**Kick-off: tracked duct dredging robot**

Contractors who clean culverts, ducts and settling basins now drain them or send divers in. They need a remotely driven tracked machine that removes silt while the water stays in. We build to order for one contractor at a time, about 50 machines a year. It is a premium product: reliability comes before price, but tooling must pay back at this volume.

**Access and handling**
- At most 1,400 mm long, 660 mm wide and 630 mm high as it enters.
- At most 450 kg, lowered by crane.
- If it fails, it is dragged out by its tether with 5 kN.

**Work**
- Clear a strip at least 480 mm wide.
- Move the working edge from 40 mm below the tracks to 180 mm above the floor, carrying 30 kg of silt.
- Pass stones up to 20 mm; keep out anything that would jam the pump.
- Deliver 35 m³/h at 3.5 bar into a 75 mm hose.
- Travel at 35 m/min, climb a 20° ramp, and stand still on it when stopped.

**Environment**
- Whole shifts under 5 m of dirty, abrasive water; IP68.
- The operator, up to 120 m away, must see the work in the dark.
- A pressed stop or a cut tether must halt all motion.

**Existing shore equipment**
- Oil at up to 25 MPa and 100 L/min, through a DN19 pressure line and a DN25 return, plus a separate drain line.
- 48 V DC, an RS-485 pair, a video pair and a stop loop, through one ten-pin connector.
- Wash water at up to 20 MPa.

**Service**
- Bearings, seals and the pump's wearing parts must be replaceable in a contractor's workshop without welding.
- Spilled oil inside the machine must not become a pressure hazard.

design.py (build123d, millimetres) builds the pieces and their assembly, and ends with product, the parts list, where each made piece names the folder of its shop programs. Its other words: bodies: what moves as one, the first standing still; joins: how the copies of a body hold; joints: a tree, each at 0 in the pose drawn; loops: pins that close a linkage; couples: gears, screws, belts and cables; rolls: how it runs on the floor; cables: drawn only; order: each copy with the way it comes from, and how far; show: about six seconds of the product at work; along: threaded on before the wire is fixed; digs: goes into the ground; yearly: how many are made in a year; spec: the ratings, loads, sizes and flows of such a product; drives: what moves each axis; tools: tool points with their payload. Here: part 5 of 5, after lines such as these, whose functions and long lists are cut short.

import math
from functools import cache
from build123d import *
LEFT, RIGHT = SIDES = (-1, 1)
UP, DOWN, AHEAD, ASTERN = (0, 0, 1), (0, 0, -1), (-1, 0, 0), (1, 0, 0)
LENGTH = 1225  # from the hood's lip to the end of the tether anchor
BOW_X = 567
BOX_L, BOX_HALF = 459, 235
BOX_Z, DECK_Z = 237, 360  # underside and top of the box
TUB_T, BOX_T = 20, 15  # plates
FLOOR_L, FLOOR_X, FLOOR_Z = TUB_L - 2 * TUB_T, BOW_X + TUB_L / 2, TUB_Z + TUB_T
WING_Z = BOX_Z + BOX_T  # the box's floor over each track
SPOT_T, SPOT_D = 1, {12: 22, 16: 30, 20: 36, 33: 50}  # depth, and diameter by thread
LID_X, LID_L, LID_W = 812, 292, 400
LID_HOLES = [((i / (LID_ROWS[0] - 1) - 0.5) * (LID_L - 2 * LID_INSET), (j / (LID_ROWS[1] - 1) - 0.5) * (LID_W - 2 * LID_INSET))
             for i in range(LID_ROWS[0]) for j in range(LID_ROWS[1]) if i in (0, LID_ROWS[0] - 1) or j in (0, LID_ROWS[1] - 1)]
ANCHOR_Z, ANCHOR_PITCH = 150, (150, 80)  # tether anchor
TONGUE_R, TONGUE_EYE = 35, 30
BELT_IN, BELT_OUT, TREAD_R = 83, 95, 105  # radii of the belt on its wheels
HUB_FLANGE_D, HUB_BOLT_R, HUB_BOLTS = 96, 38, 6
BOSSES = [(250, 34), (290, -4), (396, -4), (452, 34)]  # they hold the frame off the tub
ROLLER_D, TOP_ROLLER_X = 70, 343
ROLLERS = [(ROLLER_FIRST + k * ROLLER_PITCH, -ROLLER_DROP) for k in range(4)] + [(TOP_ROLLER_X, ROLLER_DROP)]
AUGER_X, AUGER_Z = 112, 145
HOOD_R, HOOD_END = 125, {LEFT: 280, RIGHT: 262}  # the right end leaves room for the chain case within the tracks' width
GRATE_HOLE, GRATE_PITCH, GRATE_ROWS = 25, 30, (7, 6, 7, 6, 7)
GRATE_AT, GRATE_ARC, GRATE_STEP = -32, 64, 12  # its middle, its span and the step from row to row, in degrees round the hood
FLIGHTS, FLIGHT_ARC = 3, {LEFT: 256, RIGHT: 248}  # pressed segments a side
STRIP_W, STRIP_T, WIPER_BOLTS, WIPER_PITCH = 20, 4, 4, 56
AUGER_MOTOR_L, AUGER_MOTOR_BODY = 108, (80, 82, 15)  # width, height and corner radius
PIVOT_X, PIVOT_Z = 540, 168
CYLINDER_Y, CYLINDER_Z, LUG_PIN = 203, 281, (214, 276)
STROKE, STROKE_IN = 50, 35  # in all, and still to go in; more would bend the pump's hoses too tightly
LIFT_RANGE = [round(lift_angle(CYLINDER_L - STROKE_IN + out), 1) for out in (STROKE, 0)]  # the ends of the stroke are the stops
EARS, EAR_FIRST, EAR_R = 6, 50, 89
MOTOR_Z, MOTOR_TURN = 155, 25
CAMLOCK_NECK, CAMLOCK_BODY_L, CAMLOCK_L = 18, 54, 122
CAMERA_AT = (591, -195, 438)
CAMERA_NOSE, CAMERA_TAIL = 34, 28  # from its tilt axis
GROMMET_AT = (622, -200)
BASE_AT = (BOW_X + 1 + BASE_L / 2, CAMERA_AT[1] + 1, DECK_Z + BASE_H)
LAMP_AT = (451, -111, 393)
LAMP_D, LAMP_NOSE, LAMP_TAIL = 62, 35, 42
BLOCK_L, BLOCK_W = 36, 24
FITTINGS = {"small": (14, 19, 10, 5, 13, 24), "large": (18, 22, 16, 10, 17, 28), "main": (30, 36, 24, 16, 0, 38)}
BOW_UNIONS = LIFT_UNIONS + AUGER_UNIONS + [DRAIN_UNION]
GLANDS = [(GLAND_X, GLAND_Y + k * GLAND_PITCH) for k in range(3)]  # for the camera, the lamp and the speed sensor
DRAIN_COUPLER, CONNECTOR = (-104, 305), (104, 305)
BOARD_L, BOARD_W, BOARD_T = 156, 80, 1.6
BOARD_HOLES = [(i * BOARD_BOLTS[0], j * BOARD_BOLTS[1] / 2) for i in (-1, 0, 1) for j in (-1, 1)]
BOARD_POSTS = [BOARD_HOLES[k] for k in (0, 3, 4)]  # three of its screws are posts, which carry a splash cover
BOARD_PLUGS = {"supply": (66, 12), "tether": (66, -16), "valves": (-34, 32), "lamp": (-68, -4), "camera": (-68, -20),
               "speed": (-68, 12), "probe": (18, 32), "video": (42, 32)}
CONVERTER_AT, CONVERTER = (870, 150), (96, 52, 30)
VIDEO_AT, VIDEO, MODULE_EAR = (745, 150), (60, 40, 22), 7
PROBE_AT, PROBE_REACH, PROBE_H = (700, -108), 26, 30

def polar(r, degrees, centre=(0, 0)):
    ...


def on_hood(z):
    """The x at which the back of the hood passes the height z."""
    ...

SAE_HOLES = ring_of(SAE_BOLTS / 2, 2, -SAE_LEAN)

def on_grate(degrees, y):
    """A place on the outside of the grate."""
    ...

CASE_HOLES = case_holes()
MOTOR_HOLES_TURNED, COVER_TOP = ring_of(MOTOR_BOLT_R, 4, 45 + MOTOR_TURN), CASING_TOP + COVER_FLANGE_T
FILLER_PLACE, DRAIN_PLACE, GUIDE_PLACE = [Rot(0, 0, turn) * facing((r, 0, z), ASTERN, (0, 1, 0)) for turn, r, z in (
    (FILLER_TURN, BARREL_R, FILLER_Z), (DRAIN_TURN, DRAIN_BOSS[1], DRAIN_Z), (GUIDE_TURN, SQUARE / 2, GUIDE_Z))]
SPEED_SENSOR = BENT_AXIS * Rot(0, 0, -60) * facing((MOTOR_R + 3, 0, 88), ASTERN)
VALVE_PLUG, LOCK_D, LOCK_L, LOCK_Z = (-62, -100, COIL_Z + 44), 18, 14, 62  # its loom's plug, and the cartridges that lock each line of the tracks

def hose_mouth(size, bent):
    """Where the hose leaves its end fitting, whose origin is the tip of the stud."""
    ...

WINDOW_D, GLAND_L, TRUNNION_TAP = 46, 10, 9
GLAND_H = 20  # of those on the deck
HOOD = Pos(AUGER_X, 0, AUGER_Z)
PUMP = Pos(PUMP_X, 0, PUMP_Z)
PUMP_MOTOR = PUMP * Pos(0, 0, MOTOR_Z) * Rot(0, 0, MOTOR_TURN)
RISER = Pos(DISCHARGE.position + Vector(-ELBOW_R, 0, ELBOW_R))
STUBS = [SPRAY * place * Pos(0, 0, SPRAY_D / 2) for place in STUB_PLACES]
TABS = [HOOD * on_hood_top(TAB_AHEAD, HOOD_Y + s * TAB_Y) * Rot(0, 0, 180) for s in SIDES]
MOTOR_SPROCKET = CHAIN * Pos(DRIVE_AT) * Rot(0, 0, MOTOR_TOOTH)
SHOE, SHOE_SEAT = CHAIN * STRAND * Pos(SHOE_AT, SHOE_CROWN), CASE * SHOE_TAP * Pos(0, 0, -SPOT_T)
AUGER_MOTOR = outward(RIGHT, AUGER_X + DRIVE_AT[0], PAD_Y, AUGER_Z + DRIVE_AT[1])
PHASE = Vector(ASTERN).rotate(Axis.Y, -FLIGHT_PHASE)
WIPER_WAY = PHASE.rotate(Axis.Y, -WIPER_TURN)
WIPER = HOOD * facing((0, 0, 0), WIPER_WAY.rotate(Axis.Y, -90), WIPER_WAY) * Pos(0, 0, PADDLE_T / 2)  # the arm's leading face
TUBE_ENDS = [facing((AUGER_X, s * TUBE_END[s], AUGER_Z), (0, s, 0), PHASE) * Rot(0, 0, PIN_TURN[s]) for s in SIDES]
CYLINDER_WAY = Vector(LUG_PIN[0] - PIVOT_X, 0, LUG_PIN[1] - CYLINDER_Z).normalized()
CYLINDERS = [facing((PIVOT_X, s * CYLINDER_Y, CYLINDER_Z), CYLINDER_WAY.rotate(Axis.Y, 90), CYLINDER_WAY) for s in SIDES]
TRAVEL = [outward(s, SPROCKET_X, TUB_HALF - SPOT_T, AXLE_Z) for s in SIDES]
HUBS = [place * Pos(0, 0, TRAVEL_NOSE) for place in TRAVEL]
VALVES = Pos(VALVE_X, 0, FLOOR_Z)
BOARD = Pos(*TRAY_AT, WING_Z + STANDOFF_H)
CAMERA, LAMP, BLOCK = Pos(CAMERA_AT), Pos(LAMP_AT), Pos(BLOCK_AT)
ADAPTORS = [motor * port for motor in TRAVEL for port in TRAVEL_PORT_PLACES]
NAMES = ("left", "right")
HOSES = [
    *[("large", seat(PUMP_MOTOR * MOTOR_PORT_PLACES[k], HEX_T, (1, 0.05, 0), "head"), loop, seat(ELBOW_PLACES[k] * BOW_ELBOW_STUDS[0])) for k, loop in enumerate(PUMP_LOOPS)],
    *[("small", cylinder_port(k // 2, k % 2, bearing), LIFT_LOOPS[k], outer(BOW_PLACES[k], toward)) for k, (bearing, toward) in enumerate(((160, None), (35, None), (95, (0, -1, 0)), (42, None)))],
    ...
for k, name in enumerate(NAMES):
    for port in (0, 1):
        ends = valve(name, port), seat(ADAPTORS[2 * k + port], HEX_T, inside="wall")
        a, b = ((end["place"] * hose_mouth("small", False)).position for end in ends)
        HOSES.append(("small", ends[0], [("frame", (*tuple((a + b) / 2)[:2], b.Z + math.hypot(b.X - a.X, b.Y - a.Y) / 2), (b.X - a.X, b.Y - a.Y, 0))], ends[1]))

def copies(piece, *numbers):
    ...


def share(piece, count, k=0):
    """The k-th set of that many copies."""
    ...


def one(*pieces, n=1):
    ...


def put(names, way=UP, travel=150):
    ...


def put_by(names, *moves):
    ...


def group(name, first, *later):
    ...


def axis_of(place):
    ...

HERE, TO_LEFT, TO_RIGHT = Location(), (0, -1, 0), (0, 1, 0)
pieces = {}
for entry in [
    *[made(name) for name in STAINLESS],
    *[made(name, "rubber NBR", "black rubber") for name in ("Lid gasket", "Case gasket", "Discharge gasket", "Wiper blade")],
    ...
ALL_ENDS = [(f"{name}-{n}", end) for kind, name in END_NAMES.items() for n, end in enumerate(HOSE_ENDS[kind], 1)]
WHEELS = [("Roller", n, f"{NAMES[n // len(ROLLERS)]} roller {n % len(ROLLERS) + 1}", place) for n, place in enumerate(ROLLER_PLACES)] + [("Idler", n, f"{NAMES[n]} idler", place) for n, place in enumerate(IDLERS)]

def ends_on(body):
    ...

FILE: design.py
bodies = {
    "frame": ["Tub floor-1"],
    "head": [*one("Hood shell", "Hood rim", "Left plate", "Right plate", "Motor pad", "Pump deck", "Duct floor", "Left duct side", "Right duct side", "Grate plate", "Auger motor", "Auger housing", "Idle housing", "Chain", "Chain shoe", "Shoe screw", "Shoe nut", "Shoe nut ring", "Case gasket", "Chain case", "Case cover", "Spray tube", "Water coupler", "Pump casing", "Bearing housing",
                  "Casing O-ring", "Pad O-ring", "Pilot O-ring", "Taper cup", "Upper cup", "Bearing shim", "Bore circlip", "Filler plug", "Drain plug", "Guide loop", "Wear plate", "Seal seat", "Pump motor", "Discharge gasket", "Discharge flange", "Discharge elbow", "Camlock adaptor", "Camlock coupler",
                  "Lamp shelf", "Lamp fork", "Drain block"),
             *[name for piece, count in (("Rim screw", 7), ("Lifting lug", 2), ("Inner lug", 2), ("Lift arm", 2), ("Pivot bush", 4), ("Auger seal", 2), ("Auger outer ring", 2), ("Housing O-ring", 2), ("Bonded seal", 4), ("Spray nut", 4),
                                         ("Left housing screw", 4), ("Right housing screw", 4), ("Auger motor bolt", 2), ("Case screw", len(CASE_HOLES)), ("Spray cap", 2), ("Spray stub", 4), ("Nozzle", 3), ("Spray bracket", 2), ("Spray screw", 4),
                                         ("Casing screw", EARS), ("Guide screw", 2), ("Pump foot screw", 4), ("Wear screw", 4), ("Pump motor bolt", 2), ("Shelf bolt", 2), ("Fork screw", 2), ("Block screw", 2), ("Discharge screw", 4)) for name in share(piece, count)],
             *share("Clevis pin", 2, 1), *share("Pin shim", 2, 1), *share("Pin circlip", 2, 1), *share("Tilt washer", 2, 1), *ends_on("head")],
    "auger": [*one("Auger tube", "Auger paddle", "Wiper arm", "Wiper blade", "Wiper strip", "Idle stub", "Drive stub", "Auger sprocket", "Sprocket circlip"), *share("Wiper screw", WIPER_BOLTS),
              *share("Left flight", FLIGHTS), *share("Right flight", FLIGHTS - 1), "Right end flight-1", *share("Auger hub", 2), *share("Stub pin", 2), *share("Auger inner ring", 2)],
    "auger rotor": ["Auger motor shaft-1", "Chain sprocket-1", "Sprocket circlip-2"],
    "impeller": [*one("Impeller", "Pump shaft", "Impeller washer", "Impeller nut", "Seal head", "Coupling sleeve", "Pump motor shaft", "Taper cone", "Upper cone"), *share("Pump key", 3)],
    "camera": [*one("Camera", "Camera window"), *share("Tilt screw", 2)],
    "lamp": [*one("Lamp", "Lamp window"), *share("Tilt screw", 2, 1)],
    **{body: [f"{wheel}-{n + 1}", *share(f"{wheel} outer ring", 2, n), *share(f"{wheel} circlip", 2, n), *share(f"{wheel} seal", 2, n)] for wheel, n, body, _ in WHEELS},
}
for k, name in enumerate(NAMES):
    bodies[f"{name} sprocket"] = [*one("Travel shaft", "Travel key", "Sprocket hub", "Sprocket", "Hub washer", "Hub nut", n=k + 1), *share("Sprocket screw", HUB_BOLTS, k)]
    bodies[f"{name} barrel"] = [f"Cylinder barrel-{k + 1}", *ends_on(f"{name} barrel")]
    bodies[f"{name} rod"] = [f"Cylinder rod-{k + 1}"]


def joined(how, to, *names):
    return [[name, to, how] for name in names]


# All welds are TIG. The seams of the hull, its caps and loops, the coaming (outside and in), the chain case and the motor pad (outside and in its bore) run all round and are leak tested.
# The roller axles space the plates of a track frame while it is welded.
TUB_SIDES, DUCT_SIDES, AUGER_HOUSINGS = one("Left tub side", "Right tub side"), one("Left duct side", "Right duct side"), one("Idle housing", "Auger housing")
joins = [
    *[join for k, plate in enumerate([*TUB_SIDES, "Tub stern-1"]) for join in joined("weld", plate, *share("Hole cap", 4, k))],
    *joined("weld", "Tub floor-1", *TUB_SIDES, "Bow plate-1", "Tub stern-1"), *joined("weld", "Tub stern-1", *TUB_SIDES, "Stern strip-1"),
    *joined("weld", "Bow plate-1", *TUB_SIDES, *share("Box side", 2), *one("Left wing", "Right wing", "Deck"), *share("Clevis plate", 4), *share("Pivot plate", 4)),
    *joined("weld", "Left wing-1", TUB_SIDES[0], "Box side-1"), *joined("weld", "Right wing-1", TUB_SIDES[1], "Box side-2"), *joined("weld", "Box stern-1", *share("Box side", 2), *one("Stern strip", "Left wing", "Right wing")),
    *joined("weld", "Deck-1", *share("Box side", 2), *one("Box stern", "Coaming", "Camera base"), *share("Lifting loop", 2)), ["Anchor tongue-1", "Anchor plate-1", "weld"],
    *joined("weld", "Hood shell-1", *one("Hood rim", "Right plate", "Grate plate", "Pump deck", "Duct floor"), *DUCT_SIDES, *[name for piece in ("Lifting lug", "Inner lug", "Lift arm") for name in share(piece, 2)]), *joined("weld", "Right plate-1", "Motor pad-1", "Chain case-1"),
    *joined("weld", "Pump deck-1", *share("Lift arm", 2), *DUCT_SIDES, "Duct floor-1"), *joined("weld", "Duct floor-1", *DUCT_SIDES),
    *joined("weld", "Auger tube-1", "Auger paddle-1", "Wiper arm-1", *share("Auger hub", 2), *share("Left flight", FLIGHTS), *share("Right flight", FLIGHTS - 1), "Right end flight-1"), *joined("weld", "Auger paddle-1", *one("Left flight", "Right flight")),
    [f"Left flight-{FLIGHTS}", "Auger hub-1", "weld"], ["Right end flight-1", "Auger hub-2", "weld"],
    *joined("weld", "Spray tube-1", *share("Spray cap", 2), *share("Spray stub", 4), *share("Spray bracket", 2)), *joined("weld", "Discharge elbow-1", "Discharge flange-1", "Camlock adaptor-1"),
    ["Auger inner ring-1", "Idle stub-1", "press"], ["Auger inner ring-2", "Drive stub-1", "press"], *joined("press", "Pump shaft-1", *one("Taper cone", "Coupling sleeve", "Seal head")), ["Upper cone-1", "Coupling sleeve-1", "press"],
    ["Seal seat-1", "Bearing housing-1", "press"],
    ["Grommet-1", "Camera base-1", "snap"], *joined("press", "Tray-1", *share("Standoff", len(BOARD_HOLES))),
]
for k in (0, 1):
    for plate in share("Frame plate", 2, k):
        joins += joined("weld", plate, *share("Frame boss", len(BOSSES), k), f"Frame bulkhead-{k + 1}")
    joins += [*joined("weld", f"Fork bar-{k + 1}", *share("Fork leg", 2, k), f"Tension rod-{k + 1}"), *[[leg, slide, "weld"] for leg, slide in zip(share("Fork leg", 2, k), share("Fork slide", 2, k))],
              *joined("press", f"Lift arm-{k + 1}", *share("Pivot bush", 2, k)), *joined("press", AUGER_HOUSINGS[k], f"Auger seal-{k + 1}"), *joined("press", f"Auger hub-{k + 1}", f"Stub pin-{k + 1}")]
for wheel, n, _, _ in WHEELS:
    joins += [*joined("press", f"{wheel}-{n + 1}", *share(f"{wheel} outer ring", 2, n), *share(f"{wheel} seal", 2, n))]


def hinge(name, on, moves, at, axis=TO_RIGHT, **more):
    return {"name": name, "type": "hinge", "on": on, "moves": moves, "at": list(at), "axis": list(axis), **more}


joints = [
    hinge("lift", "frame", "head", (PIVOT_X, 0, PIVOT_Z), range=LIFT_RANGE),
    hinge("auger", "head", "auger", HOOD.position), hinge("auger rotor", "head", "auger rotor", MOTOR_SPROCKET.position), hinge("impeller", "head", "impeller", PUMP.position, UP),
    hinge("camera tilt", "frame", "camera", CAMERA_AT, range=[-14, 28], holds_by=["Camera fork-1", "Camera-1"]), hinge("lamp tilt", "head", "lamp", LAMP_AT, range=[-33, 49], holds_by=["Lamp fork-1", "Lamp-1"]),
    *[hinge(body, "frame", body, place.position) for _, _, body, place in WHEELS],
]
for k, name in enumerate(NAMES):
    joints += [hinge(f"{name} track", "frame", f"{name} sprocket", HUBS[k].position), hinge(f"{name} cylinder swing", "frame", f"{name} barrel", CYLINDERS[k].position),
               {"name": f"{name} cylinder", "type": "slide", "on": f"{name} barrel", "moves": f"{name} rod", "at": list(CYLINDERS[k].position), "axis": list(CYLINDER_WAY), "range": [-STROKE_IN, STROKE - STROKE_IN]}]


def wheel_group(wheel, n, name):
    """A wheel with its axle, bearings and seals; the first of each pair lies on the right."""
    rings = [one(f"{wheel} inner ring", f"{wheel} outer ring", n=2 * n + j) for j in (1, 2)]
    clips, seals = share(f"{wheel} circlip", 2, n), share(f"{wheel} seal", 2, n)
    return group(name, f"{wheel}-{n + 1}", put(rings[0], TO_RIGHT, 40), put(f"{wheel} axle-{n + 1}", TO_LEFT, 100), put(rings[1], TO_LEFT, 40),
                 put(clips[0], TO_RIGHT, 20), put(clips[1], TO_LEFT, 20), put(seals[0], TO_RIGHT, 20), put(seals[1], TO_LEFT, 20))


def track_unit(k):
    name, out, n = NAMES[k], (0, SIDES[k], 0), k + 1
    plates, legs, slides, idler_screws, nuts = (share(piece, 2, k) for piece in ("Frame plate", "Fork leg", "Fork slide", "Idler screw", "Tension nut"))
    rollers = [(j, body) for wheel, j, body, _ in WHEELS if wheel == "Roller" and j // len(ROLLERS) == k]
    screws = share("Roller screw", 2 * len(ROLLERS), k)
    return [
        *[wheel_group("Roller", j, body) for j, body in rollers], wheel_group("Idler", k, f"{name} idler"),
        group(f"{name} fork", f"Fork bar-{n}", put(legs[0], TO_RIGHT, 20), put(legs[1], TO_LEFT, 20), put(slides[0], TO_RIGHT, 20), put(slides[1], TO_LEFT, 20), put(f"Tension rod-{n}", ASTERN, 30),
              put(nuts[0], ASTERN, 80), put(f"@{name} idler", AHEAD, 200), put(idler_screws[0], TO_RIGHT, 40), put(idler_screws[1], TO_LEFT, 40)),
        group(f"{name} track frame", plates[0], put(share("Frame boss", len(BOSSES), k), out), put(f"Frame bulkhead-{n}", out, 30), put(plates[1], out, 40), put(f"@{name} fork", AHEAD, 290), put_by(nuts[1], (37, 0, 0), (0, 0, -120)),
              *[put(f"@{body}", UP if j % len(ROLLERS) == len(ROLLERS) - 1 else DOWN, 80) for j, body in rollers], put(screws[::2], TO_RIGHT, 60), put(screws[1::2], TO_LEFT, 60)),
        put(f"@{name} track frame", out), put(share("Frame screw", len(BOSSES), k), out, 180),
        put(f"Travel key-{n}", Plane(TRAVEL[k]).x_dir, 20), put(f"Sprocket hub-{n}", out, 100), put(f"Hub washer-{n}", out, 50), put(f"Hub nut-{n}", out, 50), put(f"Sprocket-{n}", out, 80), put(share("Sprocket screw", HUB_BOLTS, k), out, 80),
        {"put": [f"Track-{n}"], "in_place": "wound"},  # the endless track is levered over the sprocket and the slackened idler
        put(share("Cover spacer", 4, k), out, 30), put(f"{name.capitalize()} track cover-1", out, 30), put(share("Cover screw", 4, k), out, 40),
    ]


def through_hatch(name, place, back):
    """Brought in through the hatch, and onto its place along its own axis."""
    move = Plane(place).z_dir * back
    at = place.position + move
    moves = [move, Vector(0, 0, min(max(at.Z, 275), 290) - at.Z), Vector(min(max(at.X, LID_X - 70), LID_X + 70) - at.X, min(max(at.Y, -150), 150) - at.Y, 0), Vector(0, 0, 200)]
    return put_by(name, *[m for m in moves if m.length > 0.5])


def screwed_on(chosen, travel=14):
    return [put(name, axis_of(end["place"]), travel) for name, end in ALL_ENDS if chosen(end)]


def on_auger_motor(end):
    return (end["place"].position - AUGER_MOTOR.position).length < AUGER_MOTOR_L + 10


def on_block(end):
    return (end["place"].position - BLOCK.position).length < BLOCK_L


# Hose ends come crimped on their hoses, and are put on here one by one
order = [
    {"put": ["Tub floor-1"]}, put(TUB_SIDES[0], TO_LEFT, 30), put(TUB_SIDES[1], TO_RIGHT, 30), put("Bow plate-1", AHEAD, 30), put("Tub stern-1", ASTERN, 40),
    *[put(share("Hole cap", 4, k), way, 10) for k, way in enumerate((TO_RIGHT, TO_LEFT, AHEAD))], put("Stern strip-1"), put(one("Left wing", "Right wing")), put("Box stern-1"),
    put("Box side-1", TO_LEFT, 30), put("Box side-2", TO_RIGHT, 30), put("Deck-1"), put("Coaming-1"), put(share("Lifting loop", 2)), put("Camera base-1"), put([*share("Clevis plate", 4), *share("Pivot plate", 4)], AHEAD, 30),
    *[step for k, s in enumerate(SIDES) for step in (group(f"{NAMES[k]} motor", one("Travel motor", "Travel shaft", n=k + 1), put(f"Travel O-ring-{k + 1}", (0, -s, 0), 130)), put(f"@{NAMES[k]} motor", (0, s, 0), 220), put(share("Travel screw", 4, k), (0, s, 0)))],
    put(share("Bow union", len(BOW_UNIONS)), AHEAD, 200), put("Bow elbow-2", AHEAD, 200), put("Bow elbow-1", AHEAD, 200), put(share("Gland", len(GLANDS)), UP, 60),
    put("Return tee-1", ASTERN, 80), put("Return coupler-1", ASTERN, 40), put("Return relief-1", UP, 40), put(one("Main coupler", "Drain coupler", "Tether socket", "Hull valve", "Bilge plug"), ASTERN, 180),
    # The walls' hose ends are tightened from the lowest up while the hull is empty, and the bank's from the largest down
    *[through_hatch(f"Port adaptor-{n}", place, 20) for n, place in enumerate(ADAPTORS, 1)], *[through_hatch(name, end["place"], 12) for name, end in sorted(ALL_ENDS, key=lambda item: item[1]["place"].position.Z) if end["inside"] == "wall"],
    put_by("Leak probe-1", (0, 0, 30), (60, 0, 0), (0, 0, 400)), put("Module screw-5", UP, 400), put("Valve bank-1", UP, 400), put(share("Valve screw", 4), UP, 400),
    *[put(name, UP, 300) for name, end in ALL_ENDS[::-1] if end["inside"] == "bank"],
    group("tray", "Tray-1", put(share("Standoff", len(BOARD_HOLES)), DOWN, 20)), put("@tray", UP, 200), put(share("Tray screw", 4), UP, 200), put("Controller board-1", UP, 200),
    put([*share("Board screw", len(BOARD_POSTS)), *share("Cover post", len(BOARD_POSTS))], UP, 200), put("Board cover-1", UP, 200), put(share("Board screw", len(BOARD_POSTS), 1), UP, 200),
    put(one("Converter", "Video transmitter"), UP, 200), put(share("Module screw", 4), UP, 200), put("Lid gasket-1", UP, 60), put("Lid-1", UP, 60), put(share("Lid screw", len(LID_HOLES)), UP, 60),
    *screwed_on(lambda end: end["body"] == "frame" and not end["inside"], 200),
    *track_unit(0), *track_unit(1),

    *[group(f"{name} auger bearing", AUGER_HOUSINGS[k], put(f"Auger seal-{k + 1}", (0, -s, 0), 20), put(one("Auger inner ring", "Auger outer ring", n=k + 1), (0, s, 0), 40), put(f"Housing O-ring-{k + 1}", (0, s, 0), 20))
      for k, (s, name) in enumerate(zip(SIDES, NAMES))],
    group("auger", "Auger tube-1", put("Auger hub-1", TO_LEFT, 30), put("Auger hub-2", TO_RIGHT, 30), *[put(name, TO_LEFT, 260) for name in share("Left flight", FLIGHTS)], *[put(name, TO_RIGHT, 260) for name in [*share("Right flight", FLIGHTS - 1), "Right end flight-1"]],
          put("Auger paddle-1", PHASE, 100), put("Wiper arm-1", WIPER_WAY, 100), put("Wiper blade-1", WIPER_WAY, 60), put("Wiper strip-1", WIPER_WAY, 60), put(share("Wiper screw", WIPER_BOLTS), axis_of(WIPER), 120),
          put("Idle stub-1", TO_LEFT, 80), put("Drive stub-1", TO_RIGHT, 80), *[put(f"Stub pin-{n}", Plane(place).x_dir, 150) for n, place in enumerate(TUBE_ENDS, 1)],
          put("@left auger bearing", TO_LEFT, 50), put("@right auger bearing", TO_RIGHT, 80)),
    group("chain drive", one("Auger sprocket", "Chain sprocket"), {"put": ["Chain-1"], "in_place": "wound"}, put("Chain shoe-1", axis_of(SHOE_SEAT), 30)),
    group("spray bar", "Spray tube-1", put("Spray cap-1", TO_LEFT, 20), put("Spray cap-2", TO_RIGHT, 20), *[put(f"Spray stub-{n}", axis_of(place), 20) for n, place in enumerate(STUBS, 1)], put(share("Spray bracket", 2), ASTERN, 30),
          put(share("Nozzle", 3), axis_of(STUBS[0]), 20), put("Water coupler-1", axis_of(STUBS[3]), 20)),
    group("pump shaft", "Pump shaft-1", put(one("Taper cup", "Taper cone"), DOWN, 120), put("Pump key-2", ASTERN, 30), put("Coupling sleeve-1", UP, 60), put(one("Upper cup", "Upper cone"), UP, 40)),
    group("pump motor", one("Pump motor", "Pump motor shaft"), put("Pump key-3", ASTERN, 70)),
    group("auger motor", one("Auger motor", "Auger motor shaft"), put("Pad O-ring-1", TO_RIGHT, 60), *[put_by(f"Auger motor bolt-{n}", (0, -22, 0), (2 * x, 0, 2 * z)) for n, (x, z) in enumerate(SAE_HOLES, 1)]),
    group("casing", "Pump casing-1", put("Wear plate-1", UP, 80), put(share("Wear screw", 4), UP, 100)),
    group("discharge", "Discharge flange-1", put("Discharge elbow-1", AHEAD, 30), put(one("Camlock adaptor", "Camlock coupler"), UP, 30)),
    group("drain block", "Drain block-1", *screwed_on(on_block)), group("lamp shelf", "Lamp shelf-1", put("@drain block", DOWN, 30), put(share("Block screw", 2), DOWN, 60)),
    group("pump", "Bearing housing-1", put("@pump shaft", UP, 200), put("Bearing shim-1", UP, 80), put("Bore circlip-1", UP, 80), put("Pilot O-ring-1", UP, 20), put("Filler plug-1", axis_of(FILLER_PLACE), 40),
          put("Drain plug-1", axis_of(DRAIN_PLACE), 40), put("Guide loop-1", axis_of(GUIDE_PLACE), 40), put(share("Guide screw", 2), axis_of(GUIDE_PLACE), 60),
          put(one("Seal seat", "Seal head"), DOWN, 100), put("Pump key-1", ASTERN, 110), put("Impeller-1", DOWN, 70), put("Impeller washer-1", DOWN, 40),
          put("Impeller nut-1", DOWN, 40), put("Casing O-ring-1", DOWN, 70), put("@casing", DOWN, 80), put(share("Casing screw", EARS), UP), put("@pump motor", UP, 60), put("@lamp shelf", (*polar(1, MOTOR_TURN - 90), 0), 80),
          *[put_by(name, (0, 0, 36), (x, y, 0), (0, 0, 200)) for name, (x, y) in zip([*share("Pump motor bolt", 2), *share("Shelf bolt", 2)], MOTOR_HOLES_TURNED)],
          put("Discharge gasket-1", AHEAD, 30), put("@discharge", AHEAD, 40), put(share("Discharge screw", 4), AHEAD, 100)),
    group("head", "Hood shell-1", put("Right plate-1", TO_RIGHT, 30), put("Hood rim-1", TO_LEFT, 30), put("Motor pad-1", UP, 120), put("Chain case-1", TO_RIGHT, 30),
          put("Grate plate-1", axis_of(on_grate(GRATE_AT, 0)), 30), put("Pump deck-1", ASTERN, 30), put("Duct floor-1", ASTERN, 380), put(DUCT_SIDES[0], TO_LEFT, 70), put(DUCT_SIDES[1], TO_RIGHT, 70),
          put([*share("Lifting lug", 2), *share("Inner lug", 2)], ASTERN, 150), put(share("Lift arm", 2), ASTERN, 350), put(copies("Pivot bush", 1, 3), TO_RIGHT, 12), put(copies("Pivot bush", 2, 4), TO_LEFT, 12),
          put_by("@auger", (0, -27, 0), (-260, 0, 0)), put(share("Right housing screw", 4), TO_RIGHT, 50), put("Left plate-1", TO_LEFT, 30), put(share("Bonded seal", 4), TO_LEFT, 20), put([*share("Rim screw", 7), *share("Left housing screw", 4)], TO_LEFT, 40),
          put_by("@auger motor", (0, -10, 0), (-25, 0, 5), (0, -30, 0), (0, 0, 120)), *screwed_on(on_auger_motor, 200),
          put("@chain drive", TO_RIGHT, 50), put(share("Sprocket circlip", 2), TO_RIGHT, 20), put("Shoe screw-1", axis_of(SHOE_SEAT), 60), put(one("Shoe nut", "Shoe nut ring"), axis_of(SHOE_SEAT), 40),
          put("Case gasket-1", TO_RIGHT, 40), put("Case cover-1", TO_RIGHT, 40), put(share("Case screw", len(CASE_HOLES)), TO_RIGHT, 40),
          put_by("@spray bar", (-150, 0, 26)), put(share("Spray screw", 4), axis_of(TABS[0]), 120), put(share("Spray nut", 4), -Vector(axis_of(TABS[0])), 8), put("@pump", UP, 250), put(share("Pump foot screw", 4), DOWN, 120)),
    put("@head", AHEAD, 350), put_by("Clevis pin-5", (0, 42.5, 0), (0, 0, -200)), put_by("Clevis pin-6", (0, -42.5, 0), (0, 0, -200)),
    *[put_by(f"{piece}-{5 + k}", (0, s * 7, 0), (0, 0, -200)) for piece in ("Pin shim", "Pin circlip") for k, s in enumerate(SIDES)],
    *[step for k, s in enumerate(SIDES) for step in (put(one("Cylinder barrel", "Cylinder rod", n=k + 1), UP, 250), put(copies("Clevis pin", k + 1, k + 3), (0, s, 0), 120),
                                                      *[put_by(copies(piece, k + 1, k + 3), (0, -s * 7, 0), (0, 0, 250)) for piece in ("Pin shim", "Pin circlip")])],
    *screwed_on(lambda end: end["body"] != "frame" and not on_auger_motor(end) and not on_block(end)),
    put("Grommet-1", UP, 60), put(one("Camera fork", "Lamp fork"), UP, 80), put([*share("Base screw", 2), *share("Fork screw", 2)], UP, 100),
    put_by("Base nut-2", (0, 0, -10), (0, 50, 0)), put_by("Base nut-1", (0, 0, -16), (0, 80, 0)), put(one("Camera", "Camera window"), UP, 80), put(one("Lamp", "Lamp window"), UP, 80),
    *[put(copies(piece, *numbers), way, 12) for piece in ("Tilt washer", "Tilt screw") for numbers, way in (((1, 3), TO_LEFT), ((2, 4), TO_RIGHT))],
    group("anchor", "Anchor plate-1", put("Anchor tongue-1", ASTERN, 30)), put("@anchor", ASTERN, 60), put(share("Anchor screw", 4), ASTERN, 200),
]


def bowed(first, last):
    """Three points that carry a hose or cable in an even curve from one point to the next."""
    (body, a, u), (_, b, v) = first, last
    reach = (b - a).length / 3 / math.cos(math.radians(u.get_angle(b - a) + v.get_angle(b - a)) / 4) ** 2
    curve = Edge.make_bezier(a, a + u * reach, b - v * reach, b)
    return [(body, curve @ t, curve % t) for t in (0.25, 0.5, 0.75)]


def cable(d, *points):
    """Each point is (place, direction), or (body, place, direction) off the frame. A span from one body to another is left free to follow them."""
    points = [(*(point[:-2] or ["frame"]), Vector(point[-2]), Vector(point[-1]).normalized()) for point in points]
    through = points[:1]
    for start, end in zip(points, points[1:]):
        is_free = start[0] != end[0]
        is_straight = max(way.get_angle(end[1] - start[1]) for way in (start[2], end[2])) < 1
        through += [end] if is_free or is_straight else [*bowed(start, end), end]
    return {"d": d, "finish": "black rubber", "through": [[body, list(at), list(way)] for body, at, way in through]}


def hose(size, first, between, last):
    a, b = (end["place"] * hose_mouth(size, end["bent"]) for end in (first, last))
    return cable(FITTINGS[size][2], (first["body"], a.position, axis_of(a)), *between, (last["body"], b.position, -Vector(axis_of(b))))


def through_gland(k):
    return [((*GLANDS[k], z), DOWN) for z in (DECK_Z - SPOT_T + GLAND_H, DECK_Z - BOX_T)]


def plug(name):
    return (BOARD * Pos(*BOARD_PLUGS[name], BOARD_T)).position


def under_cover(name):
    """In by the front end of the board's cover, and down to that plug."""
    return [(plug(name) + (-32, 0, 35), (1, 0, -0.3)), (plug(name), DOWN)]


SENSOR = PUMP_MOTOR * SPEED_SENSOR
SOCKET = Vector(BOW_X + BOX_L - BOX_T - SPOT_T, *CONNECTOR)
CONVERTER_TOP, VIDEO_TOP = Vector(*CONVERTER_AT, WING_Z + CONVERTER[2]), Vector(*VIDEO_AT, WING_Z + VIDEO[2])
# Rails: 48 V, 3 A from the shore station through the tether socket to the isolated converter; 24 V, 5.3 A from that 15 A converter to the board; 5 V, 0.1 A from the board's regulator.
# On the board the coils have a 10 A fuse; lamp (1.5 A), camera (0.75), video transmitter (0.3), logic (0.3), stop loop (0.1) and speed sensor (0.1) each have a resettable one.
# The tether cable brings RS-485, its signal ground and the console's stop loop. That loop feeds one of two relays in series; the controller holds the other.
# They carry all nine valve coils (0.8 A each, five on at most), so a stop, a bridged loop or a silent line centres every valve.
# The valve loom joins the board's nine drivers, which regulate their current, to the coils for both tracks, lift, auger and pump; there are no encoders.
# The lamp (0.8 A) has a driver of its own; the leak float switch goes to an analogue input, and the pump motor's speed sensor to a counter.
# Outside their glands the lamp's cable has 25 and the speed sensor's 48 more than the bottom of the lift needs.
cables = [
    cable(4, ("camera", Vector(CAMERA_AT) + (CAMERA_TAIL + GLAND_L, 0, 0), ASTERN), ((643, -204, 426), (-0.05, -0.5, -1)), ((632, -206, 412), (-1, 0.4, -0.4)), ((*GROMMET_AT, BASE_AT[2]), DOWN),
          ((621, -178, 368), TO_RIGHT), ((626, -136, 400), (0.2, 1, 0)), *through_gland(0), ((667, -132, 317), (1, -0.5, 0)), *under_cover("camera")),
    cable(5, ("lamp", Vector(LAMP_AT) + (LAMP_TAIL + GLAND_L, 0, 0), ASTERN), ((634, -90, 400), (0.1, 1, 0.35)), *through_gland(1), ((668, -84, 324), (1, -0.7, -0.05)), *under_cover("lamp")),
    cable(4.5, ("head", SENSOR.position, axis_of(SENSOR)), ("head", (484, -74, 426), (1, -0.6, -1)), ((606, -46, 384), (0.3, 1, 0.35)), *through_gland(2), ((666, -32, 324), (1, -1, 0)), *under_cover("speed")),
    cable(7, (SOCKET + (0, 4, 0), AHEAD), ((930, 140, 314), (-1, 0.35, 0)), (CONVERTER_TOP + (30, 0, 0), DOWN)),
    cable(7, (CONVERTER_TOP + (-30, 0, 0), UP), ((881, 110, 314), (1, -0.8, -0.1)), ((963, 30, 274), (0.1, -1, 0)), ((965, -88, 288), (-0.05, -1, 0.2)), (plug("supply"), DOWN)),
    cable(5, (SOCKET + (0, -4, 3), AHEAD), ((978, 49, 276), (0, -1, -0.2)), ((980, -114, 282), (-0.1, -1, 0)), (plug("tether"), DOWN)),
    cable(4, (VIDEO_TOP + (18, 0, 0), UP), ((805, 128, 308), (1, -0.4, 0)), (SOCKET + (0, -2, -5), ASTERN)),
    cable(5, (VIDEO_TOP + (-18, 0, 0), UP), ((775, 105, 313), (1, -0.7, 0)), ((925, 70, 282), (1, -0.6, -0.3)), ((948, 0, 272), TO_LEFT), ((950, -79, 278), (0, -1, 0.15)), (plug("video"), DOWN)),
    cable(9, (plug("valves"), UP), ((780, -101, 294), AHEAD), ((740, -100, 250), DOWN), (VALVES.position + VALVE_PLUG, DOWN)),
    cable(3, (plug("probe"), UP), ((840, -110, 291), AHEAD), ((751, -112, 280), (-1, 0, -0.4)), ((699, -112, 170), (-0.4, 0, -1)), ((PROBE_AT[0] - PROBE_REACH, PROBE_AT[1], FLOOR_Z + PROBE_H), DOWN)),
    *[hose(*line) for line in HOSES],
]


def track_couple(wheel, n, body):
    name = body.split()[0]
    side = NAMES.index(name) + 1
    return {"follows": body, "drive": f"{name} track", "ratio": 2 * BELT_IN / ROLLER_D if wheel == "Roller" else 1, "between": [f"{wheel}-{n + 1}", f"Sprocket-{side}"], "belt": f"Track-{side}"}


product = {
    "name": "Tracked duct dredging robot",
    "yearly": 50,
    "pieces": pieces,
    "bodies": bodies,
    "joins": joins,
    "joints": joints,
    "loops": [{"between": [f"{name} rod", "head"], "at": [LUG_PIN[0], s * CYLINDER_Y, LUG_PIN[1]], "axis": list(TO_RIGHT)} for s, name in zip(SIDES, NAMES)],
    "couples": [{"follows": "auger rotor", "drive": "auger", "between": ["Chain sprocket-1", "Auger sprocket-1"], "belt": "Chain-1"},
                *[track_couple(wheel, n, body) for wheel, n, body, _ in WHEELS]],
    "rolls": {"along": list(AHEAD), "wheels": [[f"{name} track", f"Sprocket-{k + 1}"] for k, name in enumerate(NAMES)], "driven_by": "left track"},
    # Oil: 25 MPa and 100 L/min. The pump takes 64 L/min, each track 14 at 40 m/min, the auger's motor 7 at 45 rpm of the auger, and the lift 1.
    # The pump motor needs 21 MPa at its rating; its hoses lose 1 and its valve 1, which leaves 2 for the tether.
    # Port reliefs give the peaks: 14 MPa on the tracks, 12 on the auger, 24 to lift and 9 to press down, which is the same force.
    # The counterbalance valves hold the lift. The tracks have no brake: theirs stop them, but the motors may creep on a slope.
    "drives": [*[{"joint": f"{name} track", "by": one("Travel motor", "Travel shaft", n=k + 1), "rated": 250, "peak": 400, "speed": 430} for k, name in enumerate(NAMES)],
               {"joint": "lift", "by": one("Cylinder barrel", "Cylinder rod"), "rated": 1000, "peak": 1610, "speed": 8, "brake": True},  # both cylinders, pulling on their shortest lever
               {"joint": "auger", "by": one("Auger motor", "Auger motor shaft"), "rated": 150, "peak": 240, "speed": 270},
               {"joint": "impeller", "by": one("Pump motor", "Pump motor shaft"), "rated": 50, "peak": 58, "speed": 23400}],
    "tools": [{"on": "Hood shell-1", "at": [0, 0, AUGER_Z - HOOD_R], "payload_kg": 30}],
    "digs": ["Hood shell-1", "Left plate-1", "Right plate-1", "Hood rim-1"],
    "cables": cables,
    "order": order,
    "show": [{"move": {"lift": 17, "camera tilt": 15}, "seconds": 1.2}, {"move": {"lift": -2, "camera tilt": -8, "auger": -180, "impeller": 720}, "seconds": 1.3},
             {"move": {"left track": -360, "right track": -360, "auger": -900, "impeller": 3600}, "seconds": 3, "steady": True}, {"move": {"lift": 12}, "seconds": 0.8}],
    "spec": {"size": [LENGTH, 590, 548], "grams": 400000, "volts": 48, "ip": 68,
             "flows": [{"of": "water", "bar": 3.5, "in": [on_hood(80) + 10, 0, 80], "out": list((RISER * Pos(0, 0, CAMLOCK_NECK + CAMLOCK_L - 8)).position), "bore": GRATE_HOLE}],
             "loads": [{"on": "Anchor tongue-1", "newtons": 5000, "way": list(ASTERN), "at": [LENGTH - TONGUE_R, 0, ANCHOR_Z]}, {"in": "Pump casing-1", "bar": 3.5},
                       {"joint": "lift", "newton_metres": 1000}, {"joint": "auger", "newton_metres": 150}, {"joint": "left track", "newton_metres": 250}, {"joint": "impeller", "newton_metres": 50}]},
}
